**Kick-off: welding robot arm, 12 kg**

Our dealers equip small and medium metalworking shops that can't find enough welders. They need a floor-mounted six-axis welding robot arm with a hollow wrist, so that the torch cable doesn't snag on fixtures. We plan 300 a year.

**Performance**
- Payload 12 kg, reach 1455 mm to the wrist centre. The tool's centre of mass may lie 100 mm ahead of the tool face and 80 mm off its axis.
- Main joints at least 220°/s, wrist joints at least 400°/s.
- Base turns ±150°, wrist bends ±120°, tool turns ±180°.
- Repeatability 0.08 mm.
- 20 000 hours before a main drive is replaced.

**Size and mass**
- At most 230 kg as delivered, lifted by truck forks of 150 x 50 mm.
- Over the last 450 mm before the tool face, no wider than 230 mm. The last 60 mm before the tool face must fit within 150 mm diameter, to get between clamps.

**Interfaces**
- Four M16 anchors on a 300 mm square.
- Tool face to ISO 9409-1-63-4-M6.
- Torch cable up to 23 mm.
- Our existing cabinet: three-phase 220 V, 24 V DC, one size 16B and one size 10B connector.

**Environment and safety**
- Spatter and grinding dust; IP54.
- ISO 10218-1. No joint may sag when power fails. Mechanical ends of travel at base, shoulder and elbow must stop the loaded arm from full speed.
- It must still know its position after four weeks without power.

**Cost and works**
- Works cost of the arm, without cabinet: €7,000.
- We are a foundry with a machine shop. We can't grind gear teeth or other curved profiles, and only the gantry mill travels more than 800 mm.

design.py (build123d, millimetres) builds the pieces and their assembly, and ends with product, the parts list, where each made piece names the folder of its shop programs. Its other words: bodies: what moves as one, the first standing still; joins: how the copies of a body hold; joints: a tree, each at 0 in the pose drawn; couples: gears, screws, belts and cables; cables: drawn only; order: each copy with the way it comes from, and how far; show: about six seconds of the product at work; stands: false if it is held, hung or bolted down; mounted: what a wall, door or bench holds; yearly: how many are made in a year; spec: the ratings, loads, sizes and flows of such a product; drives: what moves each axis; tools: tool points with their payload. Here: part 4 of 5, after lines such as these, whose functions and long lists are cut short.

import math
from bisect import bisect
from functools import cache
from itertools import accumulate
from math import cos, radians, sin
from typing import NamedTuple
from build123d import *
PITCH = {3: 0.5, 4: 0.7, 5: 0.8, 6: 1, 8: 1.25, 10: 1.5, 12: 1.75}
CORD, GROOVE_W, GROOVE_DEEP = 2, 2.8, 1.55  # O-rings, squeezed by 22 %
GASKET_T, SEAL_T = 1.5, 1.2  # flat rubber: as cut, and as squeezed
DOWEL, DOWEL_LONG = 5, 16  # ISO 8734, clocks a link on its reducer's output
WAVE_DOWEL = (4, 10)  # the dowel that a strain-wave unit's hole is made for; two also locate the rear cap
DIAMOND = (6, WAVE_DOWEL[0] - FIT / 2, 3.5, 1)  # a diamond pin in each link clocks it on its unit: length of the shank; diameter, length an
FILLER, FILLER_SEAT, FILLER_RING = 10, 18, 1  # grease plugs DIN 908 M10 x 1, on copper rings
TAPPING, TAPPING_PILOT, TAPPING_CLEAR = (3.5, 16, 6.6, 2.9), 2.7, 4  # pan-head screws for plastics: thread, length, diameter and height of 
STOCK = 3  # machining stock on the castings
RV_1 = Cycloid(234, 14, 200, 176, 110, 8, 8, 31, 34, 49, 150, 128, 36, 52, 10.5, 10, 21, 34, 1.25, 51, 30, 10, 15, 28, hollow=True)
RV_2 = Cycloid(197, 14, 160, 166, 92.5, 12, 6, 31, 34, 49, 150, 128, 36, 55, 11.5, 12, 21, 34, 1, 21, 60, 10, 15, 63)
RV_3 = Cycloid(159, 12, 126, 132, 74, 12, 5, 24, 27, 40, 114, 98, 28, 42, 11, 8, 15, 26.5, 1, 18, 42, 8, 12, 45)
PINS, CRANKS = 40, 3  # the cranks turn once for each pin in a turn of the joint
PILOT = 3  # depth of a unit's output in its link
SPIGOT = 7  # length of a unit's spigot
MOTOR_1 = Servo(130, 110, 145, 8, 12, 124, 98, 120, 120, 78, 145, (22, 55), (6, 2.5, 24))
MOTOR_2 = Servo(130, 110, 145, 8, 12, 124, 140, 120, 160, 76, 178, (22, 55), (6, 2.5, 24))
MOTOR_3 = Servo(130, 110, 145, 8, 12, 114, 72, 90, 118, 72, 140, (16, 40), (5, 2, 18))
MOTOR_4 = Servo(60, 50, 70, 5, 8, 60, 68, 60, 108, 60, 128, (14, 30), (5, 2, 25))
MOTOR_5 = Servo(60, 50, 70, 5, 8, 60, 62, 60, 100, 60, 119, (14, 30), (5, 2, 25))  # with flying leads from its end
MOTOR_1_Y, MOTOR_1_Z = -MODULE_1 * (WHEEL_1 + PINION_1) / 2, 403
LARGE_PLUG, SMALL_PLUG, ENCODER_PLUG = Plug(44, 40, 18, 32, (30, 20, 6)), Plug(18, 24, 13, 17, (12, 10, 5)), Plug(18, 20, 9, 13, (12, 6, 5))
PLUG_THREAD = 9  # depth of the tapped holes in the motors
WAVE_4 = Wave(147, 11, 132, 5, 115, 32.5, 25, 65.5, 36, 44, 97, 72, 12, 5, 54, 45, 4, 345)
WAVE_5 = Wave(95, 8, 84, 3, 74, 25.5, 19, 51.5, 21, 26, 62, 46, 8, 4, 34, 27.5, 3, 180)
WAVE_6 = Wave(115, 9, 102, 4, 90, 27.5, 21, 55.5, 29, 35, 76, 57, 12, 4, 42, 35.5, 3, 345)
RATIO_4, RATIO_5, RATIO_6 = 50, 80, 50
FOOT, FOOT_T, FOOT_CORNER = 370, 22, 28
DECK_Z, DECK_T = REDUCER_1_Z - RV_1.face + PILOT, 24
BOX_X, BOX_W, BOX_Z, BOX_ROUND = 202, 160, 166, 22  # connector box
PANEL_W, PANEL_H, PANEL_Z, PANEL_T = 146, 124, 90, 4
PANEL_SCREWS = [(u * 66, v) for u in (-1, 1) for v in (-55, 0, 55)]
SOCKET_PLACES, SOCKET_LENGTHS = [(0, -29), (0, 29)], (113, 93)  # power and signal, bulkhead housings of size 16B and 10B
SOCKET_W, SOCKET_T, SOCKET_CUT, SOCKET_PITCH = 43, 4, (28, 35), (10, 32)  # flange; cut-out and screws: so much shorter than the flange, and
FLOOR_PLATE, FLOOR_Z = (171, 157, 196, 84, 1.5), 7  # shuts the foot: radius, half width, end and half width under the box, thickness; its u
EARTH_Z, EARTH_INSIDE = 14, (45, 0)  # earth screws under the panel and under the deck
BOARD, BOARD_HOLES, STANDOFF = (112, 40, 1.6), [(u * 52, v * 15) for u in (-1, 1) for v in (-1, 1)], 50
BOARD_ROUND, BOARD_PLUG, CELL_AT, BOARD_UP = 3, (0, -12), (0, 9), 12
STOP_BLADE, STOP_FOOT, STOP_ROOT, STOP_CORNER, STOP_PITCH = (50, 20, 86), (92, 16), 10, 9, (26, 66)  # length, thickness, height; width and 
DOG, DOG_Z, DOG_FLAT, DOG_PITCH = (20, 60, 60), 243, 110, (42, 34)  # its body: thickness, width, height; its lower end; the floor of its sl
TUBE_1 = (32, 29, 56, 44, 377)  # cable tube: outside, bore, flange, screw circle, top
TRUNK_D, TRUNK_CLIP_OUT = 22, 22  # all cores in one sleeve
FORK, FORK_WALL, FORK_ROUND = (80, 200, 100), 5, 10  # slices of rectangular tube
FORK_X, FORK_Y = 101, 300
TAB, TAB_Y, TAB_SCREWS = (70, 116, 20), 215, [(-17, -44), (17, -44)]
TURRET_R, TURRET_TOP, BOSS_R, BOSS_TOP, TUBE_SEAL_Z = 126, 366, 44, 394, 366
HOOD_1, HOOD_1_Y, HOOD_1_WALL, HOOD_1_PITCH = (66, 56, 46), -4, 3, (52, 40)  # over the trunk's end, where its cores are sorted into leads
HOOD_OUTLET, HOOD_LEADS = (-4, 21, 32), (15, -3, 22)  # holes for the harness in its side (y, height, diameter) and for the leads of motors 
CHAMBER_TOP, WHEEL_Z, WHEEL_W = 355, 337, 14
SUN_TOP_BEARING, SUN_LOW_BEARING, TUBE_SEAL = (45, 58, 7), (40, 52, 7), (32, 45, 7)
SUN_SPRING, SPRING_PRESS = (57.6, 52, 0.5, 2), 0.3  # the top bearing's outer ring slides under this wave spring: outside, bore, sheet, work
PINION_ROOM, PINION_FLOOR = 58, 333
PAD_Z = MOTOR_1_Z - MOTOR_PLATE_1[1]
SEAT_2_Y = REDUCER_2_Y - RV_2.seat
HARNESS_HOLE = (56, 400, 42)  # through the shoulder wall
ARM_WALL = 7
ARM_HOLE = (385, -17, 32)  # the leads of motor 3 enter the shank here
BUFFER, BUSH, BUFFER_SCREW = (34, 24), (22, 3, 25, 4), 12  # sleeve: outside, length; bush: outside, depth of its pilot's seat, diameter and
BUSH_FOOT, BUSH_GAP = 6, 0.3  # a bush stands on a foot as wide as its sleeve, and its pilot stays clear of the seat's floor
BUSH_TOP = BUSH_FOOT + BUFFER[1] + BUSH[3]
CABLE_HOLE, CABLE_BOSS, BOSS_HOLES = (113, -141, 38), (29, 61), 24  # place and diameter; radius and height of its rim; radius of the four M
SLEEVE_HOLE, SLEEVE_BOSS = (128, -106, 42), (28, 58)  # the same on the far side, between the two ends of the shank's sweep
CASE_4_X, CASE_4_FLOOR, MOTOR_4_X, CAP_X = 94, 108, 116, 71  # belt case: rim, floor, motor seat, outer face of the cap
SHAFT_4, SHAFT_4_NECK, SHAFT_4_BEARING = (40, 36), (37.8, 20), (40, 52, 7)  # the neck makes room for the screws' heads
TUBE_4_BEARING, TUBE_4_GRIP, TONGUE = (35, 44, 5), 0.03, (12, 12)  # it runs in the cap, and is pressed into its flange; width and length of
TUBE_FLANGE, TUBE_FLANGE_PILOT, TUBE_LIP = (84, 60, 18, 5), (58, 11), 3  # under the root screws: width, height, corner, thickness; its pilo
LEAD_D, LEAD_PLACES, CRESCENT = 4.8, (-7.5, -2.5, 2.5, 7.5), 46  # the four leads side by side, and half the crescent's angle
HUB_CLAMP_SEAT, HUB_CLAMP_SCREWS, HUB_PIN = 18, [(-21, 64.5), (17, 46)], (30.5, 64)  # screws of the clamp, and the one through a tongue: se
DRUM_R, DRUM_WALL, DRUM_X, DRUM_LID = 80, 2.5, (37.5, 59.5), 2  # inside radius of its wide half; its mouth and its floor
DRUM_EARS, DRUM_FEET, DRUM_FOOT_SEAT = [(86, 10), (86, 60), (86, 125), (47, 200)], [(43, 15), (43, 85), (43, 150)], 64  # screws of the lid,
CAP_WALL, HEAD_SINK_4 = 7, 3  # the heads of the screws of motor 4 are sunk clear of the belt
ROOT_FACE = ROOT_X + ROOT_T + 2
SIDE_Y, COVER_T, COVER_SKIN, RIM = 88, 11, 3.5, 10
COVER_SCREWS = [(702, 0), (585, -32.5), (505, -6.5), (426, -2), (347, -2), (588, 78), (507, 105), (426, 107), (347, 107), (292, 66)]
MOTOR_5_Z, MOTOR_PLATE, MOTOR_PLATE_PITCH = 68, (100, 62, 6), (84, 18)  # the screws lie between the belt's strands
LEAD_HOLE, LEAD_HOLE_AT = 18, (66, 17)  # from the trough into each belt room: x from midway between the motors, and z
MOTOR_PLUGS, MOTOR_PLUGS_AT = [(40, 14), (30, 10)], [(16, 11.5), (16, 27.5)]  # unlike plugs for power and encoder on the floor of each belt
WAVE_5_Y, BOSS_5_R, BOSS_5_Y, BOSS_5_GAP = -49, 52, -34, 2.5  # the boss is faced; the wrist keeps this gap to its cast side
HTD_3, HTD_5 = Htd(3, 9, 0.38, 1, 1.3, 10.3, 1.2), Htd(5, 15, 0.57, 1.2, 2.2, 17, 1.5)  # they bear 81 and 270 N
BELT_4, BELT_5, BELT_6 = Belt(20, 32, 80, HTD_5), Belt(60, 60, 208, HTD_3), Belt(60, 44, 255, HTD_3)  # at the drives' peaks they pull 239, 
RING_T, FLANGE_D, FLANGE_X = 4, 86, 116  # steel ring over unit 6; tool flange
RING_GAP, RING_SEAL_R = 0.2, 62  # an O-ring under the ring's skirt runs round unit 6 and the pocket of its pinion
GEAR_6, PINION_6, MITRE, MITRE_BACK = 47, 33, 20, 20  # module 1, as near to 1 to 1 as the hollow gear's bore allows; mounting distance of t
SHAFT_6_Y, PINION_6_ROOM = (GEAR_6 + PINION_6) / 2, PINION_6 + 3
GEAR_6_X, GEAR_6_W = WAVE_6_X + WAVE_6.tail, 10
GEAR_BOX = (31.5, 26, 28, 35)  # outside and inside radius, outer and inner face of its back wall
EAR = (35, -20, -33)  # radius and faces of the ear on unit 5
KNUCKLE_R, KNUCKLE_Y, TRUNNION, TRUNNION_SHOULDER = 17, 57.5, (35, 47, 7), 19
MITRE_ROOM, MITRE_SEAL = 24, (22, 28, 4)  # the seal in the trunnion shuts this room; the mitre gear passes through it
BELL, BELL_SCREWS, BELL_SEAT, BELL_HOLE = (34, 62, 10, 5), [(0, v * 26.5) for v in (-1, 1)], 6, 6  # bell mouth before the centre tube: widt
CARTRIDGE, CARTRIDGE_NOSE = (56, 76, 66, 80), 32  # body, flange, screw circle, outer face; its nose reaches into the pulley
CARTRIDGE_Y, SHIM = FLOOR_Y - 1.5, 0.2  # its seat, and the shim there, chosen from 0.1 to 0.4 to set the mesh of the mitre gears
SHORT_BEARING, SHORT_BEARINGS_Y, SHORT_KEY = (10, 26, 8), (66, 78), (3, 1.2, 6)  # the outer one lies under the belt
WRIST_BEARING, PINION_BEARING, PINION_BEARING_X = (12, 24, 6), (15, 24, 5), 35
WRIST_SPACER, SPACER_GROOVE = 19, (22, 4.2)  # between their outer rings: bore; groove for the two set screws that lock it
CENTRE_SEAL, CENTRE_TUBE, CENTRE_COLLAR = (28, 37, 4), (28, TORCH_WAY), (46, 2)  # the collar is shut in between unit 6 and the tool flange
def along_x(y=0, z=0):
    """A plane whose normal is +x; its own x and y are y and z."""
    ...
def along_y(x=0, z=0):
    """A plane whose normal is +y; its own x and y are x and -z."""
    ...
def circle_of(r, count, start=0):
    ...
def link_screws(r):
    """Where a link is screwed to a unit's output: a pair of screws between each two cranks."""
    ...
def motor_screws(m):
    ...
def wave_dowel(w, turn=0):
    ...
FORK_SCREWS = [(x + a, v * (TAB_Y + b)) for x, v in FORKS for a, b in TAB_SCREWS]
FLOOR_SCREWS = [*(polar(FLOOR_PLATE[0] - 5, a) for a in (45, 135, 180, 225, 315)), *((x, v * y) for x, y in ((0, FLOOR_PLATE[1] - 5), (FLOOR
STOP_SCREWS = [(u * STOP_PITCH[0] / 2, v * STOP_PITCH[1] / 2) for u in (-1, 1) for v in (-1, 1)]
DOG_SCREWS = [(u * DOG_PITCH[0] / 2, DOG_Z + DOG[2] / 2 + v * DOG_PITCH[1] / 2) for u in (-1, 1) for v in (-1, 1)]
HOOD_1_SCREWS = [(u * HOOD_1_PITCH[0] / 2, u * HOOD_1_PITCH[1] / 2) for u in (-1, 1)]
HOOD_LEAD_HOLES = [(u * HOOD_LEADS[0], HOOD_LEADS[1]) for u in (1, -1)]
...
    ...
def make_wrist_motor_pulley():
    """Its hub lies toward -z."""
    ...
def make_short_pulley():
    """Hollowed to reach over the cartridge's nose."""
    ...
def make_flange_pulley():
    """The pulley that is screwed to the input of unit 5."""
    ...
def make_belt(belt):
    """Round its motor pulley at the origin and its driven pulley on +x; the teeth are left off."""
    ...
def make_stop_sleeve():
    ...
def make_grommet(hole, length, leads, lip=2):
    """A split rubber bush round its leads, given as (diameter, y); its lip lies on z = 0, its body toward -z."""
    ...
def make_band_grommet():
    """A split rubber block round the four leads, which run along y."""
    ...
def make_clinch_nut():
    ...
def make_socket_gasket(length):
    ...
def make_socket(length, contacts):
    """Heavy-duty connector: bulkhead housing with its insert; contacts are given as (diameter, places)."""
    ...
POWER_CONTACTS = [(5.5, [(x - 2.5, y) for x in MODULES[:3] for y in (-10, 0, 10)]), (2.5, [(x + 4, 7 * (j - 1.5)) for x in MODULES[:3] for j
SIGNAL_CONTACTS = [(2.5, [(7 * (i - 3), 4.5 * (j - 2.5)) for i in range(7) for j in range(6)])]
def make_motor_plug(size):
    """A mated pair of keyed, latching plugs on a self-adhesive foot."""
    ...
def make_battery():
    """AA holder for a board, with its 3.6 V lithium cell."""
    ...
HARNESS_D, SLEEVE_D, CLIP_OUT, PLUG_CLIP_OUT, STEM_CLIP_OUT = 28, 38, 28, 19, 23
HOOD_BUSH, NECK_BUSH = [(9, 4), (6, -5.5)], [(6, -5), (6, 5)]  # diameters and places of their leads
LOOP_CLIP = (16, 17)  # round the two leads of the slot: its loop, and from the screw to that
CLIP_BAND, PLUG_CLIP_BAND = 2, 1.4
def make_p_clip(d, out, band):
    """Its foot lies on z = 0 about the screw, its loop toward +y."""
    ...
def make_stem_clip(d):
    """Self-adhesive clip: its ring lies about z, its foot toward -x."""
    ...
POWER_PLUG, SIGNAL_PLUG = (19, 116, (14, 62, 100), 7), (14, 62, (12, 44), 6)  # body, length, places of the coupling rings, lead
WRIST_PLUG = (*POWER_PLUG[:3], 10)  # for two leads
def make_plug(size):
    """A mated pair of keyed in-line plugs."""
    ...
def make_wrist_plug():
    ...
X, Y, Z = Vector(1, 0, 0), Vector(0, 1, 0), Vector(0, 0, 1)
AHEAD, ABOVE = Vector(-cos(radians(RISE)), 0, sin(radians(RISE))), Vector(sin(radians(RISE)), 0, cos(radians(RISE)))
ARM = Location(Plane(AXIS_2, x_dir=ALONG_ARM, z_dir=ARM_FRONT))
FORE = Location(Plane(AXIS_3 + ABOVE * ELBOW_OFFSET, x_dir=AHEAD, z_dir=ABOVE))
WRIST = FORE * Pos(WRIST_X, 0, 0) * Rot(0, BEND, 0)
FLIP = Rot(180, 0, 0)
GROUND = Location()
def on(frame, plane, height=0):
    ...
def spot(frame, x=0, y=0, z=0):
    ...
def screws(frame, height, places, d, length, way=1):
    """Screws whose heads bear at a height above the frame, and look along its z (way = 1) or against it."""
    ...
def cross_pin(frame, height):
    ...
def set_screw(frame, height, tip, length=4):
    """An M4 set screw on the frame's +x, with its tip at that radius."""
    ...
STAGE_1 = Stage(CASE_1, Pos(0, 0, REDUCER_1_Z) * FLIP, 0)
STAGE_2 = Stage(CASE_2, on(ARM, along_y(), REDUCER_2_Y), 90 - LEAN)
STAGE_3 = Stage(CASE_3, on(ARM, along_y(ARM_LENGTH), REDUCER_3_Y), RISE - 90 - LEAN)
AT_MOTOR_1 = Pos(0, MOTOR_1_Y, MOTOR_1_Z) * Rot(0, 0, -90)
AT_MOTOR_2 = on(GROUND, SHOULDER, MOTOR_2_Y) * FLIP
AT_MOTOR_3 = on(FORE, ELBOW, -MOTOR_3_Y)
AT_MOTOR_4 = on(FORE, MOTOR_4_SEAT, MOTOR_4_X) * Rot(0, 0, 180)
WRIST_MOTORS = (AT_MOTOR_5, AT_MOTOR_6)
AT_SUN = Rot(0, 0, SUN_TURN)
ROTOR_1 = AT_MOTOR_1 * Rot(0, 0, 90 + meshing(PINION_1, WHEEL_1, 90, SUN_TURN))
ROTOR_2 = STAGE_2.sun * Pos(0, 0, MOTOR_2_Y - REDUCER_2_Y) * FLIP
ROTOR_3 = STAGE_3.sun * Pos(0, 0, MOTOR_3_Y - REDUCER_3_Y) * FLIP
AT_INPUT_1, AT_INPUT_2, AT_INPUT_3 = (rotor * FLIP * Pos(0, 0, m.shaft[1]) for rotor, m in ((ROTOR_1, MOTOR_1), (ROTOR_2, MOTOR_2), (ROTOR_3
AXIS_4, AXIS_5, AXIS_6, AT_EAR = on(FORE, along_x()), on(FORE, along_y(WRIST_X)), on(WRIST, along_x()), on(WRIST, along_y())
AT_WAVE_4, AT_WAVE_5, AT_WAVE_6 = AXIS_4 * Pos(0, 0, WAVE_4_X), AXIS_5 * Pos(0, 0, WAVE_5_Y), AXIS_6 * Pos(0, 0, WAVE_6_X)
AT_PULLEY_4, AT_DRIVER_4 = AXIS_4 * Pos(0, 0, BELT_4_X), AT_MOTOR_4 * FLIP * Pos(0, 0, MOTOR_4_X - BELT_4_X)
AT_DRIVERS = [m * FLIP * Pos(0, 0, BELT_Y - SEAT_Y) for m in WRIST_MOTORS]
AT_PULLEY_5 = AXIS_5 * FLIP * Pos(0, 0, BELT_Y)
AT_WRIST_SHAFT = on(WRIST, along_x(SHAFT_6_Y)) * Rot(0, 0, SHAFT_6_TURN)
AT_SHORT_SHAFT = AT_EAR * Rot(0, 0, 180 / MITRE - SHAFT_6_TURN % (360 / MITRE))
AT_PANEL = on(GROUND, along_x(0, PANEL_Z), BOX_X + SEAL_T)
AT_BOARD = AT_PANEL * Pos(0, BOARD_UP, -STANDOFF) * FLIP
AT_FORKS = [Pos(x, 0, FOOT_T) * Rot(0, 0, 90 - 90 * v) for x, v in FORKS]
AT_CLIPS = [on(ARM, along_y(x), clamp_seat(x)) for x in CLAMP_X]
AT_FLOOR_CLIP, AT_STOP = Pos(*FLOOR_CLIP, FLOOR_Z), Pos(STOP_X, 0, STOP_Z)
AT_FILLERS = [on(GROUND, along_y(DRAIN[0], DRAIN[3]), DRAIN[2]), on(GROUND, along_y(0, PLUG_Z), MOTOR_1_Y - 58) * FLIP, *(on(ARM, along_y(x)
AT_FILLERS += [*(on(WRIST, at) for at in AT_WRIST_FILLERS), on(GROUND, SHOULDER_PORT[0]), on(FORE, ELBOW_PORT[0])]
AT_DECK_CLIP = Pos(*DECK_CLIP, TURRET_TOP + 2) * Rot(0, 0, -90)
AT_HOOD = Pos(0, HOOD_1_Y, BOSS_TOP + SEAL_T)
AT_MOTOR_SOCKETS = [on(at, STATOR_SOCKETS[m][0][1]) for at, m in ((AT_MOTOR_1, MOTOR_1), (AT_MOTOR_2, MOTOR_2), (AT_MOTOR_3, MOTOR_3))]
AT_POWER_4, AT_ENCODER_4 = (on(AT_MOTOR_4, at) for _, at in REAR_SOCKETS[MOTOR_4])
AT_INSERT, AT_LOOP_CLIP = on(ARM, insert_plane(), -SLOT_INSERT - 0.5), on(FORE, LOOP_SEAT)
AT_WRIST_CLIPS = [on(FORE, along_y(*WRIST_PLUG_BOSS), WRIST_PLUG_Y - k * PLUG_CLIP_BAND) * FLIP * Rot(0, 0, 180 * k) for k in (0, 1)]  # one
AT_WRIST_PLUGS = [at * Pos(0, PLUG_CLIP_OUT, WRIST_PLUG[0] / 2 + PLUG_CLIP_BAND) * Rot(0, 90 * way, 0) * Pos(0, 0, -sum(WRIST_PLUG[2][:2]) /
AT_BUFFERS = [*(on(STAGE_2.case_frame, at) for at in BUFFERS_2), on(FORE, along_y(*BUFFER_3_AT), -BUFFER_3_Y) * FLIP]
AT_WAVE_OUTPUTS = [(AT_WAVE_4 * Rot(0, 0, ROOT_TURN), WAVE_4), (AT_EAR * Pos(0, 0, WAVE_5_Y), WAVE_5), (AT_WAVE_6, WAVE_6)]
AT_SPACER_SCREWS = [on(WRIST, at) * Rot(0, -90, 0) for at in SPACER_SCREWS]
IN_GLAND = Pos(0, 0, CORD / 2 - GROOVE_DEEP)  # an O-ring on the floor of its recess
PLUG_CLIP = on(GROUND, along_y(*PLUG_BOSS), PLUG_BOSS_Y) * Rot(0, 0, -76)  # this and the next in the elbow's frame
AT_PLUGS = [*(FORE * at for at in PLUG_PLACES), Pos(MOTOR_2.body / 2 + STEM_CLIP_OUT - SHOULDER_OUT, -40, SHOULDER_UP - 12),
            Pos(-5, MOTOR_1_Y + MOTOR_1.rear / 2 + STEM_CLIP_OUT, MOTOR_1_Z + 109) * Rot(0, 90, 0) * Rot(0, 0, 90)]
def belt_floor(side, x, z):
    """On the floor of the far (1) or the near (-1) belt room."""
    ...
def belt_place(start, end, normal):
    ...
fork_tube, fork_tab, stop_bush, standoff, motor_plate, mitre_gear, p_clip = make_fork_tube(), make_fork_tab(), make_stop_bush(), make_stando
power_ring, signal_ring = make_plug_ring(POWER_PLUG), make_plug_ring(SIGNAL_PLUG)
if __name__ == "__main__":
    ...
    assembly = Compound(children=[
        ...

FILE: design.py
        on(ARM, arm_hole_plane()) * make_grommet(ARM_HOLE[2], ARM_WALL, [(22, 0)], 4),  # Shank grommet-1
        FORE * make_elbow_housing(),  # Elbow housing-1
        FORE * make_rear_cap(),  # Rear cap-1
        FORE * make_forearm(),  # Forearm-1
        FORE * make_near_cover(),  # Near cover-1
        FORE * make_far_cover(),  # Far cover-1
        *[on(FORE, SIDE, y) * make_cover_gasket() for y in (SIDE_Y, -SIDE_Y - GASKET_T)],  # Cover gasket
        on(FORE, along_x(), CASE_4_X - GASKET_T) * make_cap_gasket(),  # Cap gasket-1
        *[AXIS_4 * Pos(*at, CASE_4_X + WAVE_DOWEL[1] / 2) * FLIP * make_dowel(*WAVE_DOWEL) for at in CAP_DOWELS],  # Cap dowel
        AXIS_4 * Pos(0, 0, CAP_X + CAP_WALL - TUBE_4_BEARING[2]) * make_ring(TUBE_4_BEARING, False, floats=True),  # Tube bearing inner-1
        AXIS_4 * Pos(0, 0, CAP_X + CAP_WALL - TUBE_4_BEARING[2]) * make_ring(TUBE_4_BEARING, True, floats=True),  # Tube bearing outer-1
        *[belt_floor(side, *LEAD_HOLE_AT) * make_grommet(LEAD_HOLE, 10, [(LEAD_D, -3), (LEAD_D, 3)]) for side in (1, -1)],  # Lead grommet
        *[belt_floor(side, -LEAD_HOLE_AT[0], LEAD_HOLE_AT[1]) * make_grommet(LEAD_HOLE, 10, []) for side in (1, -1)],  # Blind grommet
        *[belt_floor(side, *MOTOR_PLUGS_AT[0]) * make_motor_plug(MOTOR_PLUGS[0]) for side in (1, -1)],  # Motor plug
        *[belt_floor(side, *MOTOR_PLUGS_AT[1]) * make_motor_plug(MOTOR_PLUGS[1]) for side in (1, -1)],  # Encoder plug
        on(FORE, along_y(*SLEEVE_HOLE[:2]), -SLEEVE_BOSS[1]) * FLIP * make_grommet(SLEEVE_HOLE[2], 10, [(SLEEVE_D - 4, 0)], 3),  # Sleeve grommet-1
        on(FORE, along_y(*CABLE_HOLE[:2]), CABLE_BOSS[1]) * make_grommet(CABLE_HOLE[2], 10, NECK_BUSH, 1),  # Neck grommet-1
        AT_INSERT * make_slot_insert(),  # Slot insert-1
        AT_LOOP_CLIP * make_p_clip(*LOOP_CLIP, CLIP_BAND),  # Loop clip-1
        AXIS_4 * make_lead_hub(),  # Lead hub-1
        AXIS_4 * make_lead_clamp(),  # Lead clamp-1
        AXIS_4 * make_lead_drum(),  # Lead drum-1
        AXIS_4 * Pos(0, 0, DRUM_X[0] - DRUM_LID) * make_drum_lid(),  # Drum lid-1
        AXIS_4 * AT_OUTLET * make_band_grommet(),  # Band grommet-1
        *screws(AXIS_4, DRUM_FOOT_SEAT, DRUM_SCREWS, 4, 14, -1),  # Drum screw
        on(AXIS_4, along_y(0, HUB_PIN[1]), HUB_PIN[0]) * make_tapping_screw(),  # Tapping screw-1
        *[on(AXIS_4, along_x(*at), HUB_CLAMP_SEAT) * make_tapping_screw() for at in HUB_CLAMP_SCREWS],  # Tapping screw
        *[AXIS_4 * Pos(*at, DRUM_X[0] - DRUM_LID) * FLIP * make_tapping_screw() for at in LID_SCREWS],  # Tapping screw
        *[at * make_p_clip(WRIST_PLUG[0], PLUG_CLIP_OUT, PLUG_CLIP_BAND) for at in AT_WRIST_CLIPS],  # Wrist plug clip
        AT_WRIST_PLUGS[0] * make_wrist_plug(),  # Wrist signal plug-1
        AT_WRIST_PLUGS[1] * make_wrist_plug(),  # Wrist power plug-1
        *[at * stop_bush for at in AT_BUFFERS],  # Stop bush
        *[at * Pos(0, 0, BUSH_FOOT) * make_stop_sleeve() for at in AT_BUFFERS],  # Stop sleeve
        *[at * Pos(0, 0, BUSH_TOP) * make_screw(BUFFER_SCREW, 50) for at in AT_BUFFERS[:2]],  # Buffer screw 2
        AT_BUFFERS[2] * Pos(0, 0, BUSH_TOP) * make_screw(BUFFER_SCREW, 55),  # Buffer screw 3-1
        WRIST * make_wrist_housing(),  # Wrist housing-1
        *[at * Pos(0, TAB_Y, 0) * fork_tab for at in AT_FORKS],  # Fork tab
        *[at * Pos(0, FORK_Y, TAB[2] + FORK[2] / 2) * fork_tube for at in AT_FORKS],  # Fork tube
        *screws(GROUND, FOOT_T + TAB[2], FORK_SCREWS, 12, 40),  # Fork screw
        Pos(0, 0, FLOOR_Z - FLOOR_PLATE[4]) * make_floor_plate(),  # Floor plate-1
        Pos(0, 0, FLOOR_Z) * make_floor_gasket(),  # Floor gasket-1
        *screws(GROUND, FLOOR_Z - FLOOR_PLATE[4], FLOOR_SCREWS, 4, 10, -1),  # Floor screw
        AT_FLOOR_CLIP * Pos(0, 0, -FLOOR_PLATE[4]) * FLIP * make_clinch_nut(),  # Clinch nut-1
        AT_FLOOR_CLIP * Pos(0, 0, CLIP_BAND) * make_screw(6, 8),  # Floor clip screw-1
        AT_FLOOR_CLIP * make_p_clip(TRUNK_D, TRUNK_CLIP_OUT, CLIP_BAND),  # Trunk clip-1
        AT_STOP * make_stop_block(),  # Stop block-1
        *screws(AT_STOP, STOP_FOOT[1], STOP_SCREWS, 10, 30),  # Stop screw
        AT_PANEL * Pos(0, 0, -SEAL_T) * make_panel_gasket(),  # Panel gasket-1
        AT_PANEL * make_connector_panel(),  # Connector panel-1
        *screws(AT_PANEL, PANEL_T, PANEL_SCREWS, 5, 12),  # Panel screw
        AT_PANEL * Pos(*SOCKET_PLACES[0], PANEL_T) * make_socket_gasket(SOCKET_LENGTHS[0]),  # Socket gasket-1
        AT_PANEL * Pos(*SOCKET_PLACES[1], PANEL_T) * make_socket_gasket(SOCKET_LENGTHS[1]),  # Signal socket gasket-1
        AT_PANEL * Pos(*SOCKET_PLACES[0], PANEL_T + SEAL_T) * make_socket(SOCKET_LENGTHS[0], POWER_CONTACTS),  # Socket-1
        AT_PANEL * Pos(*SOCKET_PLACES[1], PANEL_T + SEAL_T) * make_socket(SOCKET_LENGTHS[1], SIGNAL_CONTACTS),  # Signal socket-1
        *screws(AT_PANEL, PANEL_T + SEAL_T + SOCKET_T, SOCKET_SCREWS, 4, 10),  # Socket screw
        *[AT_PANEL * Pos(*at, -STANDOFF) * standoff for at in STANDOFFS],  # Standoff
        *screws(AT_PANEL, PANEL_T, STANDOFFS, 3, 8),  # Standoff screw
        AT_BOARD * make_battery_board(),  # Battery board-1
        AT_BOARD * Pos(*CELL_AT, BOARD[2]) * make_battery(),  # Battery-1
        *screws(AT_BOARD, BOARD[2], BOARD_HOLES, 3, 8),  # Board screw
        *screws(on(GROUND, along_x(0, EARTH_Z)), BOX_X, [(0, 0)], 6, 10),  # Earth screw
        *screws(GROUND, TUBE_1_Z, [EARTH_INSIDE], 6, 10, -1),  # Earth screw
        STAGE_1.case_frame * make_case_1(),  # Case 1-1
        STAGE_2.case_frame * make_case_2(),  # Case 2-1
        STAGE_3.case_frame * make_case_3(),  # Case 3-1
        STAGE_1.o_ring * make_o_ring(RV_1.spigot - 2 * GROOVE_DEEP),  # O-ring 1-1
        STAGE_2.o_ring * make_o_ring(RV_2.spigot - 2 * GROOVE_DEEP),  # O-ring 2-1
        STAGE_3.o_ring * make_o_ring(RV_3.spigot - 2 * GROOVE_DEEP),  # O-ring 3-1
        *[at * IN_GLAND * make_o_ring(MOTOR_1.pilot + CORD) for at in (AT_MOTOR_1, AT_MOTOR_2, AT_MOTOR_3)],  # Motor O-ring
        Pos(0, MOTOR_1_Y, PAD_Z) * IN_GLAND * make_o_ring(PINION_ROOM + CORD),  # Plate O-ring-1
        Pos(0, 0, TUBE_1_Z) * FLIP * IN_GLAND * make_o_ring(TUBE_1[0] + CORD),  # Tube O-ring-1
        *STAGE_1.case_screws(60),  # Case screw 1
        *STAGE_2.case_screws(60),  # Case screw 2
        *STAGE_3.case_screws(50),  # Case screw 3
        STAGE_1.case_frame * make_rv_housing(RV_1),  # Reducer 1 housing-1
        STAGE_1.frame * make_rv_output(RV_1),  # Reducer 1 output-1
        *[at * make_rv_planet(RV_1) for at in STAGE_1.planets],  # Reducer 1 planet
        STAGE_2.case_frame * make_rv_housing(RV_2),  # Reducer 2 housing-1
        STAGE_2.frame * make_rv_output(RV_2),  # Reducer 2 output-1
        *[at * make_rv_planet(RV_2) for at in STAGE_2.planets],  # Reducer 2 planet
        STAGE_3.case_frame * make_rv_housing(RV_3),  # Reducer 3 housing-1
        STAGE_3.frame * make_rv_output(RV_3),  # Reducer 3 output-1
        *[at * make_rv_planet(RV_3) for at in STAGE_3.planets],  # Reducer 3 planet
        *STAGE_1.link_screws(DECK_T - PILOT - 2, 35),  # Link screw 1
        *STAGE_2.link_screws(20, 35),  # Link screw 2
        *STAGE_3.link_screws(20, 30),  # Link screw 3
        *[s.dowel * make_dowel() for s in (STAGE_1, STAGE_2, STAGE_3)],  # Dowel
        AT_SUN * make_sun_shaft(),  # Sun shaft-1
        AT_SUN * make_sun_key(),  # Sun key-1
        AT_SUN * make_centre_wheel(),  # Centre wheel-1
        Pos(0, 0, SUN_Z - SUN_LOW_BEARING[2]) * make_ring(SUN_LOW_BEARING, False, floats=True),  # Sun low bearing inner-1
        Pos(0, 0, SUN_Z - SUN_LOW_BEARING[2]) * make_ring(SUN_LOW_BEARING, True, floats=True),  # Sun low bearing outer-1
        Pos(0, 0, CHAMBER_TOP + 1) * make_ring(SUN_TOP_BEARING, False, floats=True),  # Sun top bearing inner-1
        Pos(0, 0, CHAMBER_TOP + 1) * make_ring(SUN_TOP_BEARING, True, floats=True),  # Sun top bearing outer-1
        Pos(0, 0, CHAMBER_TOP + 1 + SUN_TOP_BEARING[2]) * make_wave_spring(),  # Sun spring-1
        GROUND * make_cable_tube_1(),  # Cable tube 1-1
        Pos(0, 0, BOSS_TOP) * make_grommet(TUBE_1[0] + 2, 11, [(TRUNK_D, 0)]),  # Trunk grommet-1
        AT_HOOD * Pos(0, 0, -SEAL_T) * make_hood_gasket(),  # Hood gasket-1
        AT_HOOD * make_trunk_hood(),  # Trunk hood-1
        *screws(AT_HOOD, HOOD_1[2], HOOD_1_SCREWS, 4, 55),  # Hood screw
        on(AT_HOOD, along_x(*HOOD_OUTLET[:2]), HOOD_1[0] / 2) * make_grommet(HOOD_OUTLET[2], HOOD_1_WALL, [(26, 0)]),  # Hood grommet-1
        *[AT_HOOD * Pos(*at, HOOD_1[2]) * make_grommet(HOOD_LEADS[2], HOOD_1_WALL, HOOD_BUSH) for at in HOOD_LEAD_HOLES],  # Hood lead grommet
        on(GROUND, along_y(*HARNESS_HOLE[:2]), SEAT_2_Y + STOCK) * make_grommet(HARNESS_HOLE[2], 25, [(26, 0)]),  # Harness grommet-1
        *screws(GROUND, TUBE_1_Z - 4, circle_of(TUBE_1[3] / 2, 3), 4, 12, -1),  # Tube screw
        Pos(0, 0, TUBE_SEAL_Z + TUBE_SEAL[2]) * FLIP * make_lip_seal(TUBE_SEAL),  # Tube seal-1
        Pos(-DOG_FLAT, 0, DOG_Z) * make_stop_dog(),  # Stop dog-1
        *screws(on(GROUND, along_x()), -DOG_FLAT - DOG[0], DOG_SCREWS, 10, 35, -1),  # Dog screw
        *[at * make_sealing_ring() for at in AT_FILLERS],  # Sealing ring
        *[at * Pos(0, 0, FILLER_RING) * make_filler_plug() for at in AT_FILLERS],  # Filler plug
        Pos(0, MOTOR_1_Y, PAD_Z) * make_motor_plate_1(),  # Motor plate 1-1
        AT_MOTOR_1 * make_motor_frame(MOTOR_1),  # Motor 1 stator-1
        AT_MOTOR_1 * make_motor_rear(MOTOR_1),  # Motor 1 brake and encoder-1
        ROTOR_1 * make_motor_rotor(MOTOR_1),  # Motor 1 rotor-1
        AT_INPUT_1 * make_input_gear_1(),  # Input gear 1-1
        AT_INPUT_1 * Pos(0, 0, INPUT_1.reach - 6.5) * make_screw(6, 16),  # Gear screw 1-1
        *screws(AT_MOTOR_1, MOTOR_1.plate, motor_screws(MOTOR_1), 8, 35),  # Motor screw 1
        AT_MOTOR_2 * make_motor_frame(MOTOR_2),  # Motor 2 stator-1
        AT_MOTOR_2 * make_motor_rear(MOTOR_2),  # Motor 2 brake and encoder-1
        ROTOR_2 * make_motor_rotor(MOTOR_2),  # Motor 2 rotor-1
        AT_INPUT_2 * make_input_gear_2(),  # Input gear 2-1
        AT_INPUT_2 * Pos(0, 0, INPUT_2.reach - 6.5) * make_screw(6, 50),  # Gear screw 2-1
        *screws(AT_MOTOR_2, MOTOR_2.plate, motor_screws(MOTOR_2), 8, 20),  # Motor screw 2
        AT_MOTOR_3 * make_motor_frame(MOTOR_3),  # Motor 3 stator-1
        AT_MOTOR_3 * make_motor_rear(MOTOR_3),  # Motor 3 brake and encoder-1
        ROTOR_3 * make_motor_rotor(MOTOR_3),  # Motor 3 rotor-1
        AT_INPUT_3 * make_input_gear_3(),  # Input gear 3-1
        AT_INPUT_3 * Pos(0, 0, INPUT_3.reach - 5.5) * make_screw(5, 45),  # Gear screw 3-1
        *screws(AT_MOTOR_3, MOTOR_3.plate, motor_screws(MOTOR_3), 8, 25),  # Motor screw 3
        *[at * make_screwed_plug(LARGE_PLUG) for at in AT_MOTOR_SOCKETS],  # Stator plug
        *[s for at in AT_MOTOR_SOCKETS for s in screws(at, LARGE_PLUG.height, plug_screws(LARGE_PLUG), 3, 25)],  # Stator plug screw
        AT_POWER_4 * make_screwed_plug(SMALL_PLUG),  # Power plug 4-1
        *screws(AT_POWER_4, SMALL_PLUG.height, plug_screws(SMALL_PLUG), 3, 20),  # Power plug screw
        AT_ENCODER_4 * make_screwed_plug(ENCODER_PLUG),  # Encoder plug 4-1
        *screws(AT_ENCODER_4, ENCODER_PLUG.height, plug_screws(ENCODER_PLUG), 3, 16),  # Encoder plug screw
        *[at * p_clip for at in (*AT_CLIPS, AT_DECK_CLIP)],  # Harness clip
        *[at * Pos(0, 0, CLIP_BAND) * make_screw(6, 12) for at in AT_CLIPS],  # Clip screw
        FORE * PLUG_CLIP * make_p_clip(POWER_PLUG[0], PLUG_CLIP_OUT, PLUG_CLIP_BAND),  # Plug clip-1
        FORE * PLUG_CLIP * Pos(0, 0, PLUG_CLIP_BAND) * make_screw(6, 12),  # Clip screw-3
        AT_DECK_CLIP * Pos(0, 0, CLIP_BAND) * make_screw(6, 12),  # Clip screw-4
        AT_LOOP_CLIP * Pos(0, 0, CLIP_BAND) * make_screw(6, 12),  # Clip screw-5
        AT_WRIST_CLIPS[1] * Pos(0, 0, PLUG_CLIP_BAND) * make_screw(6, 12),  # Clip screw-6
        *[at * Pos(0, 0, sum(SIGNAL_PLUG[2]) / 2) * make_stem_clip(SIGNAL_PLUG[0]) for at in AT_PLUGS[1:]],  # Stem clip
        AT_PLUGS[0] * make_plug(POWER_PLUG),  # Power plug-1
        *[AT_PLUGS[0] * Pos(0, 0, z) * power_ring for z in POWER_PLUG[2]],  # Power plug ring
        *[at * make_plug(SIGNAL_PLUG) for at in AT_PLUGS[1:]],  # Signal plug
        *[at * Pos(0, 0, z) * signal_ring for at in AT_PLUGS[1:] for z in SIGNAL_PLUG[2]],  # Signal plug ring
        AT_MOTOR_4 * make_motor_frame(MOTOR_4),  # Motor 4 stator-1
        AT_MOTOR_4 * make_motor_rear(MOTOR_4),  # Motor 4 brake and encoder-1
        AT_MOTOR_4 * make_motor_rotor(MOTOR_4),  # Motor 4 rotor-1
        *screws(AT_MOTOR_4, CASE_4_FLOOR + HEAD_SINK_4 - MOTOR_4_X, motor_screws(MOTOR_4), 5, 14, -1),  # Motor screw 4
        AT_DRIVER_4 * make_motor_pulley_4(),  # Motor pulley 4-1
        set_screw(AT_DRIVER_4, 0, MOTOR_4.shaft[0] / 2 + MOTOR_4.key[1]),  # Set screw-1
        AT_PULLEY_4 * make_clamp_pulley(),  # Pulley 4-1
        on(AT_PULLEY_4, along_y(CLAMP_SCREW[0], -CLAMP_SCREW[1]), CLAMP_SCREW[2]) * make_screw(4, 16),  # Clamp screw-1
        belt_place(AT_DRIVER_4, AT_PULLEY_4, AHEAD) * make_belt(BELT_4),  # Belt 4-1
        AXIS_4 * make_hollow_shaft(),  # Hollow shaft-1
        *screws(AXIS_4, SHAFT_4_END - 6, circle_of(WAVE_4.input_circle / 2, 6), 4, 12, -1),  # Shaft screw
        AXIS_4 * Pos(0, 0, CASE_4_FLOOR + 1) * make_ring(SHAFT_4_BEARING, False),  # Shaft bearing inner-1
        AXIS_4 * Pos(0, 0, CASE_4_FLOOR + 1) * make_ring(SHAFT_4_BEARING, True),  # Shaft bearing outer-1
        AT_WAVE_4 * make_wave_housing(WAVE_4),  # Reducer 4 housing-1
        AT_WAVE_4 * Rot(0, 0, ROOT_TURN) * make_wave_output(WAVE_4),  # Reducer 4 output-1

        AT_WAVE_4 * make_wave_input(WAVE_4),  # Reducer 4 input-1
        *screws(AT_WAVE_4, WAVE_4.flange, circle_of(WAVE_4.bolt_circle / 2, 12), 5, 20),  # Reducer screw 4
        *screws(AXIS_4, CASE_4_X - 12, CAP_SCREWS, 4, 20, -1),  # Cap screw
        AXIS_4 * make_cable_tube_4(),  # Cable tube 4-1
        AXIS_4 * make_tube_flange(),  # Tube flange-1
        *screws(AXIS_4, ROOT_FACE + TUBE_FLANGE[3], ROOT_SCREWS, 5, 25),  # Root screw
        *[at * Pos(*wave_dowel(w)[0], w.face) * Rot(0, 0, w.dowel) * make_diamond_pin() for at, w in AT_WAVE_OUTPUTS],  # Wrist dowel
        *[m * make_motor_frame(MOTOR_5) for m in WRIST_MOTORS],  # Wrist motor stator
        *[m * make_motor_rear(MOTOR_5) for m in WRIST_MOTORS],  # Wrist motor brake and encoder
        *[m * make_motor_rotor(MOTOR_5) for m in WRIST_MOTORS],  # Wrist motor rotor
        *[m * FLIP * motor_plate for m in WRIST_MOTORS],  # Wrist motor plate
        *[s for m in WRIST_MOTORS for s in screws(m, MOTOR_5.plate, motor_screws(MOTOR_5), 5, 14)],  # Wrist motor screw
        *[s for m in WRIST_MOTORS for s in screws(m * FLIP, MOTOR_PLATE[2], PLATE_SLOTS, 5, 14)],  # Plate screw
        *[at * make_wrist_motor_pulley() for at in AT_DRIVERS],  # Wrist motor pulley
        *[set_screw(at, HUB_SCREW, MOTOR_5.shaft[0] / 2 + MOTOR_5.key[1]) for at in AT_DRIVERS],  # Set screw
        belt_place(AT_DRIVERS[0], AT_PULLEY_5, Y) * make_belt(BELT_5),  # Belt 5-1
        belt_place(AT_DRIVERS[1], AXIS_5 * Pos(0, 0, BELT_Y), Y) * make_belt(BELT_6),  # Belt 6-1
        AT_PULLEY_5 * make_flange_pulley(),  # Pulley 5-1
        *screws(AT_PULLEY_5, PULLEY_END - 4.7, circle_of(WAVE_5.input_circle / 2, 6), 3, 12),  # Pulley screw
        AT_WAVE_5 * make_wave_housing(WAVE_5),  # Reducer 5 housing-1
        AT_EAR * Pos(0, 0, WAVE_5_Y) * make_wave_output(WAVE_5),  # Reducer 5 output-1
        AT_WAVE_5 * make_wave_input(WAVE_5),  # Reducer 5 input-1
        *screws(AT_WAVE_5, 0, circle_of(WAVE_5.bolt_circle / 2, 12), 3, 14, -1),  # Reducer screw 5
        *screws(AT_EAR, EAR[1], EAR_SCREWS, 4, 16),  # Ear screw
        AXIS_5 * make_cartridge(),  # Cartridge-1
        AXIS_5 * Pos(0, 0, CARTRIDGE_Y) * make_cartridge_shim(),  # Cartridge shim-1
        *screws(AXIS_5, CARTRIDGE[3], CARTRIDGE_SCREWS, 4, 12),  # Cartridge screw
        AXIS_5 * Pos(0, 0, KNUCKLE_Y) * make_ring(TRUNNION, False),  # Trunnion bearing inner-1
        AXIS_5 * Pos(0, 0, KNUCKLE_Y) * make_ring(TRUNNION, True),  # Trunnion bearing outer-1
        AT_EAR * Pos(0, 0, KNUCKLE_Y + TRUNNION[2]) * FLIP * make_lip_seal(MITRE_SEAL),  # Mitre seal-1
        *[AXIS_5 * Pos(0, 0, y) * make_ring(SHORT_BEARING, False) for y in SHORT_BEARINGS_Y],  # Short bearing inner
        *[AXIS_5 * Pos(0, 0, y) * make_ring(SHORT_BEARING, True) for y in SHORT_BEARINGS_Y],  # Short bearing outer
        AT_SHORT_SHAFT * make_short_shaft(),  # Short shaft-1
        AT_SHORT_SHAFT * Pos(0, 0, BELT_Y) * make_short_pulley(),  # Pulley 6-1
        AT_SHORT_SHAFT * make_short_key(),  # Short key-1
        set_screw(AT_SHORT_SHAFT, SHORT_KEY_Y, SHORT_BEARING[0] / 2 + SHORT_KEY[1]),  # Set screw-4
        AT_SHORT_SHAFT * Pos(0, 0, SHAFT_6_Y) * mitre_gear,  # Mitre gear-1
        cross_pin(AT_SHORT_SHAFT, SHAFT_6_Y + MITRE_PIN_AT),  # Mitre pin-1
        AT_WRIST_SHAFT * mitre_gear,  # Mitre gear-2
        cross_pin(AT_WRIST_SHAFT, MITRE_PIN_AT),  # Mitre pin-2
        AT_WRIST_SHAFT * make_wrist_shaft(),  # Wrist shaft-1
        AT_WRIST_SHAFT * Pos(0, 0, MITRE_BACK) * make_ring(WRIST_BEARING, False),  # Wrist bearing inner-1
        AT_WRIST_SHAFT * Pos(0, 0, MITRE_BACK) * make_ring(WRIST_BEARING, True),  # Wrist bearing outer-1
        AT_WRIST_SHAFT * Pos(0, 0, PINION_BEARING_X) * make_ring(PINION_BEARING, False),  # Pinion bearing inner-1
        AT_WRIST_SHAFT * Pos(0, 0, PINION_BEARING_X) * make_ring(PINION_BEARING, True),  # Pinion bearing outer-1
        AT_WRIST_SHAFT * make_wrist_spacer(),  # Wrist spacer-1
        *[set_screw(at, 0, SPACER_GROOVE[0] / 2) for at in AT_SPACER_SCREWS],  # Set screw
        AXIS_6 * make_hollow_gear(),  # Hollow gear-1
        *screws(AXIS_6, GEAR_6_X - GEAR_6_W, circle_of(WAVE_6.input_circle / 2, 6), 3, 14, -1),  # Hollow gear screw
        AT_WAVE_6 * make_wave_housing(WAVE_6),  # Reducer 6 housing-1
        AT_WAVE_6 * make_wave_output(WAVE_6),  # Reducer 6 output-1
        AT_WAVE_6 * make_wave_input(WAVE_6),  # Reducer 6 input-1
        AXIS_6 * make_wrist_ring(),  # Wrist ring-1
        AT_WAVE_6 * Pos(0, 0, RING_GAP) * IN_GLAND * make_o_ring(2 * RING_SEAL_R - CORD),  # Ring O-ring-1
        *screws(AT_WAVE_6, WAVE_6.flange + RING_T, RING_SCREWS, 4, 20),  # Ring screw
        AXIS_6 * Pos(0, 0, GEAR_BOX[3] - CENTRE_SEAL[2]) * make_lip_seal(CENTRE_SEAL),  # Centre seal-1
        AXIS_6 * make_centre_tube(),  # Centre tube-1
        AXIS_6 * make_bell_mouth(),  # Bell mouth-1
        *screws(AXIS_6, GEAR_BOX[2] - BELL_SEAT, BELL_SCREWS, 3, 10, -1),  # Bell screw
        AXIS_6 * make_tool_flange(),  # Tool flange-1
        *screws(AXIS_6, FLANGE_X - 4.5, FLANGE_SCREWS, 4, 12),  # Flange screw
        *[s for way in (1, -1) for s in screws(on(FORE, SIDE), way * (SIDE_Y + SEAL_T + COVER_T - 5), COVER_SCREWS, 4, 14, way)],  # Cover screw
    ])


# ---------------------------------------------------------------- Product
def n(name, first, last=None):
    """The copies of a piece: 1 to first, or first to last."""
    return [f"{name}-{k}" for k in (range(1, first + 1) if last is None else range(first, last + 1))]


def one(*names):
    return [f"{name}-1" for name in names]


def made(material, finish):
    return {"material": material, "finish": finish}


def bought(name, material, finish, grams, **more):
    return {"bought": name, "material": material, "finish": finish, "grams": grams, **more}


def tapped(d, places, start, end):
    return [{"male": False, "d": d, "pitch": PITCH[d], "from": [x, y, start], "to": [x, y, end]} for x, y in places]


def socket_threads(sockets):
    return [{"male": False, "d": 3, "pitch": PITCH[3], "from": list(at.from_local_coords((x, y, 0))), "to": list(at.from_local_coords((x, y, -PLUG_THREAD)))} for plug, at in sockets for x, y in plug_screws(plug)]


def bearing(name, kind, size, grams):
    sold = f"{kind} {size[0]} x {size[1]} x {size[2]}"
    return {f"{name} inner": bought(sold, "bearing steel", "bright steel", round(0.35 * grams)), f"{name} outer": bought(sold, "bearing steel", "bright steel", round(0.65 * grams))}


def servo(name, m, rating, brake, grams, finish="black paint"):
    sold = f"AC servo motor {m.flange} flange, shaft {m.shaft[0]} x {m.shaft[1]}, 220 V, {rating}, with 24 V spring brake of {brake} N m, 17-bit multi-turn encoder and shaft seal"
    flange = {"threads": tapped(m.screw, motor_screws(m), 0, m.plate) if m is MOTOR_4 else socket_threads(STATOR_SOCKETS.get(m, []))}
    rear = {"threads": socket_threads(REAR_SOCKETS.get(m, []))}
    shaft = {"threads": tapped(motor_thread(m), [(0, 0)], -m.shaft[1], 16 - m.shaft[1])} if m.flange > 100 else {}
    return {f"{name} stator": bought(sold, "aluminium", finish, round(0.55 * grams), **flange), f"{name} brake and encoder": bought(sold, "aluminium", "black paint", round(0.25 * grams), **rear), f"{name} rotor": bought(sold, "steel", "bright steel", round(0.2 * grams), **shaft)}


def rv_ratio(r):
    """Turns of the sun in the housing for one turn of the joint."""
    return 1 + PINS * r.planet / r.sun


def rv(name, r, rating, grams):
    sold = f"RV cycloidal reducer with main bearings and output seal, {'hollow' if r.hollow else 'solid'} unit {r.d} x {SPIGOT + r.seat + r.face}, {rv_ratio(r):.1f} to 1, {rating}, 1 arcminute"
    return {f"{name} housing": bought(sold, "alloy steel", "blackened steel", grams[0]),
            f"{name} output": bought(sold, "alloy steel", "bright steel", grams[1], threads=tapped(r.link_screw, link_screws(r), r.face, r.face - r.link_deep)),
            f"{name} planet": bought(sold, "hardened steel, 60 HRC", "ground steel", grams[2])}


def wave(name, w, rating, grams):
    sold = f"strain wave reducer with crossed roller bearing and raised output, hollow unit {rating}, bore {w.bore}"
    return {f"{name} housing": bought(sold, "alloy steel", "bright steel", grams[0]),
            f"{name} output": bought(sold, "bearing steel", "bright steel", grams[1], threads=tapped(w.output_screw, wave_output_holes(w), w.face, w.face - 2 * w.output_screw)),
            f"{name} input": bought(sold, "alloy steel", "bright steel", grams[2], threads=tapped(w.input_screw, circle_of(w.input_circle / 2, 6), w.tail, -w.depth - 0.6))}


def dowel_pin(d, length):
    return bought(f"hardened dowel pin {d} m6 x {length}, steel, ISO 8734", "hardened steel, 60 HRC", "ground steel", round(0.00617 * d * d * length, 2))


def o_ring(bore):
    return bought(f"O-ring {bore} x {CORD}, NBR 70", "rubber NBR", "black rubber", round(0.012 * bore, 1))


def grommet(hole, leads, grams):
    return bought(f"split rubber cable bush for a {hole} mm hole and {leads}, NBR", "rubber NBR", "black rubber", grams)


def side_thread(z, start, end):
    return [{"male": False, "d": 4, "pitch": PITCH[4], "from": [start, 0, z], "to": [end, 0, z]}]


def pulley(teeth, size, bore, grams, threads=()):
    return bought(f"timing pulley HTD {size.pitch}M, {teeth} teeth, {size.width} mm belt, {bore}", "aluminium", "aluminium", grams, threads=list(threads))


TEAL, BLACK = "#12cfb4 paint", "#16181c paint"
GEAR_STEEL, ALLOY, LIGHT = "case-hardening steel 16MnCr5", "alloy steel 42CrMo4", "aluminium 6061-T6"
MADE = {
    "Base": made("cast iron", BLACK), "Turret": made("ductile iron", TEAL), "Lower arm": made("ductile iron", TEAL),
    **{name: made("aluminium A356", TEAL) for name in ("Elbow housing", "Forearm", "Wrist housing")},
    **{name: made(LIGHT, TEAL) for name in ("Rear cap", "Near cover", "Far cover")},
    **{name: made("mild steel S235", "#2c3338 paint") for name in ("Fork tab", "Fork tube")},
    "Connector panel": made("mild steel S235", "zinc steel"), "Floor plate": made("galvanised steel DX51D", "zinc steel"), "Battery board": made("FR4", "green plastic"),
    **{name: made("rubber NBR", "black rubber") for name in ("Floor gasket", "Panel gasket", "Cover gasket", "Cap gasket", "Hood gasket", "Slot insert")},
    **{name: made("PA12", "black plastic") for name in ("Lead hub", "Lead clamp", "Lead drum", "Bell mouth")}, "Trunk hood": made(LIGHT, BLACK), "Drum lid": made("aluminium 5052-H32", BLACK),
    "Case 1": made("steel C45", BLACK), "Case 2": made("steel C45", TEAL), "Case 3": made("steel C45", TEAL),
    **{name: made(GEAR_STEEL, "bright steel") for name in ("Input gear 2", "Input gear 3", "Sun shaft")},
    **{name: made(ALLOY, "bright steel") for name in ("Input gear 1", "Centre wheel", "Wrist shaft", "Hollow gear", "Short shaft")},
    **{name: made(ALLOY, "blackened steel") for name in ("Stop dog", "Stop bush")}, "Stop block": made("mild steel S235", "blackened steel"), "Cartridge shim": made("stainless steel 304", "bright steel"),
    **{name: made("steel C45", "blackened steel") for name in ("Cable tube 1", "Hollow shaft", "Cartridge", "Wrist ring", "Tube flange")}, "Wrist spacer": made("steel C45", "bright steel"),
    "Tool flange": made("stainless steel 303", "bright steel"), "Centre tube": made("stainless steel 304", "bright steel"),
    **{name: made(LIGHT, "aluminium") for name in ("Motor plate 1", "Wrist motor plate")}, "Cable tube 4": made("stainless steel 304", "bright steel"),
}
# All of class 12.9; they and the set screws are set with medium threadlocker, but for the two earth screws
SCREWS = {"Fork screw": "M12x40", "Floor screw": "M4x10", "Floor clip screw": "M6x8", "Stop screw": "M10x30", "Panel screw": "M5x12", "Socket screw": "M4x10", "Standoff screw": "M3x8", "Board screw": "M3x8", "Earth screw": "M6x10",
          "Case screw 1": "M8x60", "Case screw 2": "M6x60", "Case screw 3": "M5x50", "Link screw 1": "M10x35", "Link screw 2": "M12x35", "Link screw 3": "M8x30",
          "Tube screw": "M4x12", "Dog screw": "M10x35", "Gear screw 1": "M6x16", "Gear screw 2": "M6x50", "Gear screw 3": "M5x45",
          "Motor screw 1": "M8x35", "Motor screw 2": "M8x20", "Motor screw 3": "M8x25", "Motor screw 4": "M5x14", "Clip screw": "M6x12", "Shaft screw": "M4x12", "Reducer screw 4": "M5x20", "Cap screw": "M4x20",
          "Root screw": "M5x25", "Wrist motor screw": "M5x14", "Plate screw": "M5x14", "Pulley screw": "M3x12", "Reducer screw 5": "M3x14", "Ear screw": "M4x16", "Cartridge screw": "M4x12",
          "Hollow gear screw": "M3x14", "Ring screw": "M4x20", "Flange screw": "M4x12", "Cover screw": "M4x14", "Clamp screw": "M4x16", "Buffer screw 2": "M12x50", "Buffer screw 3": "M12x55",
          "Hood screw": "M4x55", "Drum screw": "M4x14", "Bell screw": "M3x10", "Stator plug screw": "M3x25", "Power plug screw": "M3x20", "Encoder plug screw": "M3x16"}
BOUGHT = {
    **{name: {"bought": f"ISO4762 {size}", "finish": "blackened steel"} for name, size in SCREWS.items()},
    "Set screw": {"bought": "ISO4026 M4x4"}, "Tapping screw": {"bought": "TAPPING {}x{}".format(*TAPPING)}, "Clinch nut": {"bought": "CLINCH M6"},
    **servo("Motor 1", MOTOR_1, "1.5 kW, 6 N m, 4500 rpm top, 7.5 A, 22 A peak", 12, 6400), **servo("Motor 2", MOTOR_2, "2.7 kW, 8.5 N m, 5000 rpm top, 13 A, 34 A peak", 20, 9200),
    **servo("Motor 3", MOTOR_3, "1.25 kW, 4 N m, 4500 rpm top, 6 A, 15 A peak", 8, 5000), **servo("Motor 4", MOTOR_4, "400 W, 1.27 N m, 6000 rpm top, 2.6 A, 8 A peak", 1.3, 1700, "aluminium"),
    **servo("Wrist motor", MOTOR_5, "400 W, 1.27 N m, 6000 rpm top, 2.6 A, 8 A peak, flying leads", 1.3, 1500, "aluminium"),
    **rv("Reducer 1", RV_1, "500 N m, 1250 N m peak, tilting moment 1760 N m", (6900, 7190, 170)), **rv("Reducer 2", RV_2, "800 N m, 2000 N m peak, tilting moment 2150 N m", (5300, 6500, 300)),
    **rv("Reducer 3", RV_3, "410 N m, 1030 N m peak, tilting moment 1660 N m", (2860, 3050, 130)),
    **wave("Reducer 4", WAVE_4, f"32, {RATIO_4} to 1, 76 N m", (3060, 900, 400)), **wave("Reducer 5", WAVE_5, f"20, {RATIO_5} to 1, 34 N m", (938, 276, 120)), **wave("Reducer 6", WAVE_6, f"25, {RATIO_6} to 1, 39 N m", (1428, 420, 200)),
    **bearing("Sun low bearing", "ball bearing 61808,", SUN_LOW_BEARING, 33), **bearing("Sun top bearing", "ball bearing 61809,", SUN_TOP_BEARING, 40), **bearing("Shaft bearing", "sealed ball bearing 61808,", SHAFT_4_BEARING, 33),
    **bearing("Trunnion bearing", "sealed ball bearing 61807,", TRUNNION, 29), **bearing("Short bearing", "sealed ball bearing 6000 C3,", SHORT_BEARING, 19),
    **bearing("Wrist bearing", "ball bearing 61901,", WRIST_BEARING, 11), **bearing("Pinion bearing", "ball bearing 61802,", PINION_BEARING, 7), **bearing("Tube bearing", "sealed ball bearing 6707,", TUBE_4_BEARING, 15),
    "Sun spring": bought("wave spring washer for ball bearings, {1} x {0} x {2}, four waves, 3.2 high when free, 60 N at {3}".format(*SUN_SPRING), "spring steel", "blackened steel", 2, flexible=True),
    **{name: bought("rotary shaft seal {} x {} x {}, NBR".format(*size), "rubber NBR", "black rubber", grams) for name, size, grams in (("Tube seal", TUBE_SEAL, 9), ("Centre seal", CENTRE_SEAL, 5))},
    "Mitre seal": bought("rotary shaft seal {} x {} x {}, FKM".format(*MITRE_SEAL), "rubber FKM", "black rubber", 2),
    **{f"O-ring {k}": o_ring(r.spigot - 2 * CORD) for k, r in enumerate((RV_1, RV_2, RV_3), 1)},
    "Motor O-ring": o_ring(MOTOR_1.pilot + CORD), "Plate O-ring": o_ring(PINION_ROOM + CORD), "Tube O-ring": o_ring(TUBE_1[0] + CORD), "Ring O-ring": o_ring(2 * RING_SEAL_R - CORD),
    "Sealing ring": bought("flat sealing ring DIN 7603 10 x 14 x 1, copper, for M10", "copper, annealed", "copper", 0.64),
    **{f"Belt {k}": bought(f"timing belt HTD {b.size.pitch}M, {b.size.width} wide, endless, {b.teeth * b.size.pitch} long, {b.teeth} teeth", "rubber", "black rubber", grams, flexible=True) for k, b, grams in ((4, BELT_4, 22), (5, BELT_5, 13), (6, BELT_6, 16))},
    "Motor pulley 4": pulley(BELT_4.driver, HTD_5, "one flange, bore 14 with keyway", 28, side_thread(0, 9.2, 13)),
    "Pulley 4": pulley(BELT_4.driven, HTD_5, "one flange, clamp hub, bore 40", 70, [{"male": False, "d": 4, "pitch": PITCH[4], "from": [CLAMP_SCREW[0], -0.75, -CLAMP_SCREW[1]], "to": [CLAMP_SCREW[0], -14, -CLAMP_SCREW[1]]}]),
    "Wrist motor pulley": pulley(BELT_5.driver, HTD_3, "bore 14 with keyway", 88, side_thread(HUB_SCREW, 9.2, 13)), "Pulley 5": pulley(BELT_5.driven, HTD_3, "one flange, six holes", 70),
    "Pulley 6": pulley(BELT_6.driven, HTD_3, "one flange, recessed, bore 10 with keyway", 26, side_thread(SHORT_KEY_Y - BELT_Y, 6.4, 19)),
    "Mitre gear": bought(f"carburised and ground spiral mitre gear, sold as a pair, module 1, {MITRE} teeth, bore {MITRE_BORE}, 2 N m", "steel", "blackened steel", 14),
    "Mitre pin": bought(f"spring pin ISO 8752 {MITRE_PIN} x {MITRE_HUB}", "spring steel", "blackened steel", 0.4), "Short key": bought("parallel key DIN 6885, 3 x 3 x 6", "steel", "bright steel", 0.4),
    "Dowel": dowel_pin(DOWEL, DOWEL_LONG), "Cap dowel": dowel_pin(*WAVE_DOWEL),
    "Wrist dowel": bought("hardened diamond locating pin, shank {} m6 x {}, head {:g} x {}".format(WAVE_DOWEL[0], *DIAMOND), "hardened steel, 60 HRC", "ground steel", 0.8),
    "Filler plug": bought("screw plug DIN908 M10x1, steel, hexagon socket 5", "steel", "zinc steel", 7, threads=[{"male": True, "d": FILLER, "pitch": 1, "from": [0, 0, 0], "to": [0, 0, -8]}]),
    "Sun key": bought("parallel key DIN 6885, low form, 8 x 5 x 16", "steel", "bright steel", 4),
    "Trunk grommet": grommet(TUBE_1[0] + 2, f"a bundle of {TRUNK_D}", 11), "Harness grommet": grommet(HARNESS_HOLE[2], "a bundle of 26", 32), "Lead grommet": grommet(LEAD_HOLE, f"two leads of {LEAD_D}", 4),
    "Blind grommet": bought(f"blind rubber grommet for an {LEAD_HOLE} mm hole, NBR", "rubber NBR", "black rubber", 5),
    "Shank grommet": grommet(ARM_HOLE[2], "leads of 22 in all", 8), "Sleeve grommet": grommet(SLEEVE_HOLE[2], f"a bundle of {SLEEVE_D - 4}", 10),
    "Hood grommet": grommet(HOOD_OUTLET[2], "a bundle of 26", 4), "Hood lead grommet": grommet(HOOD_LEADS[2], "leads of 9 and 6", 3), "Neck grommet": grommet(CABLE_HOLE[2], "two leads of 6", 16),
    "Band grommet": bought(f"split rubber entry block for four leads of {LEAD_D} in a row, NBR", "rubber NBR", "black rubber", 2),
    "Stop sleeve": bought(f"polyurethane tube spring {BUFFER[0]} x {BUSH[0]} x {BUFFER[1]}, 95 Shore A", "TPU", "#2a2224 plastic", 15),
    "Socket": bought("heavy-duty modular connector size 16B, bulkhead housing, 9 contacts of 40 A, 24 of 10 A and earth, coded, 400 V, IP65", "aluminium", "grey paint", 210),
    "Signal socket": bought("heavy-duty connector size 10B, bulkhead housing, 42 pins and earth, coded, 250 V 10 A, IP65", "aluminium", "grey paint", 150),
    **{name: bought(f"flange gasket for a size {size} bulkhead housing, NBR", "rubber NBR", "black rubber", 2) for name, size in (("Socket gasket", "16B"), ("Signal socket gasket", "10B"))},
    "Motor plug": bought("keyed latching plug pair, 4.14 pitch, 6 poles, 600 V 9 A, on a self-adhesive foot", "PA6", "white plastic", 8),
    "Encoder plug": bought("keyed latching plug pair, 2.5 pitch, 8 poles, 50 V 3 A, on a self-adhesive foot", "PA6", "black plastic", 4),
    "Stator plug": bought("angled servo motor plug for power and brake, keyed, 6 poles, 400 V 20 A, IP65", "PA6", "black plastic", 45),
    "Power plug 4": bought("servo motor plug for power and brake, keyed, 6 poles, 250 V 5 A, IP65", "PA6", "black plastic", 9), "Encoder plug 4": bought("servo motor plug for the encoder, keyed, 7 poles, 30 V 1 A, IP65", "PA6", "black plastic", 5),
    "Wrist power plug": bought("in-line plug pair, 12 poles, 400 V 5 A, IP68, power keying", "PA6", "black plastic", 52), "Wrist signal plug": bought("in-line plug pair, 9 poles, 125 V 3 A, IP68, signal keying", "PA6", "black plastic", 50),
    "Trunk clip": bought(f"rubber-lined clip {TRUNK_D} x 15, hole 6.6", "steel", "black rubber", 18), "Loop clip": bought(f"rubber-lined clip {LOOP_CLIP[0]} x 15, hole 6.6", "steel", "black rubber", 14),
    "Standoff": bought(f"hexagon standoff M3 x {STANDOFF}, tapped at both ends", "brass", "brass", 9, threads=tapped(3, [(0, 0)], 0, 9) + tapped(3, [(0, 0)], STANDOFF, STANDOFF - 9)),
    "Battery": bought("board holder AA with primary lithium cell ER14505, 3.6 V 2.6 Ah", "PP", "black plastic", 24),
    "Harness clip": bought(f"rubber-lined clip {HARNESS_D} x 15, hole 6.6", "steel", "black rubber", 22),
    **{name: bought(f"nylon cable clip, P form, {POWER_PLUG[0]} x 15, hole 6.6", "PA6", "black plastic", 3, flexible=True) for name in ("Plug clip", "Wrist plug clip")},
    "Stem clip": bought(f"self-adhesive stand-off cable clip {SIGNAL_PLUG[0]}", "PA6", "black plastic", 2, flexible=True),
    "Power plug": bought("in-line plug pair SP21, 7 poles, 500 V 15 A, IP68", "PA6", "black plastic", 40), "Power plug ring": bought("in-line plug pair SP21, 7 poles, 500 V 15 A, IP68", "PA6", "#6f93e6 plastic", 4),
    "Signal plug": bought("in-line plug pair SP13, 7 poles, 125 V 5 A, IP68", "PA6", "black plastic", 16), "Signal plug ring": bought("in-line plug pair SP13, 7 poles, 125 V 5 A, IP68", "PA6", "#6f93e6 plastic", 2),
}
bodies = {"base": one("Base"), **{name: [] for name in ("turret", "lower arm", "elbow", "forearm", "wrist", "flange")}}
joints, joins, couples, order = [], [], [], []


def hinge(name, parent, moves, at, axis, copies=(), **more):
    bodies.setdefault(moves, []).extend(copies)
    joints.append({"name": name, "type": "hinge", "on": parent, "moves": moves, "at": list(at), "axis": list(axis), **more})


def put(copies, way=None, travel=40):
    return {"put": [copies] if isinstance(copies, str) else copies, **({"from": list(way), "travel": travel} if way else {})}


def group(name, *steps):
    return {"group": name, "steps": list(steps)}


def outward(frame):
    return spot(frame, x=1) - spot(frame)


def rings(name, *numbers):
    return [f"{name} {ring}-{k}" for k in numbers for ring in ("inner", "outer")]


def motor(name, number=1):
    return [f"{name} {part}-{number}" for part in ("stator", "brake and encoder", "rotor")]
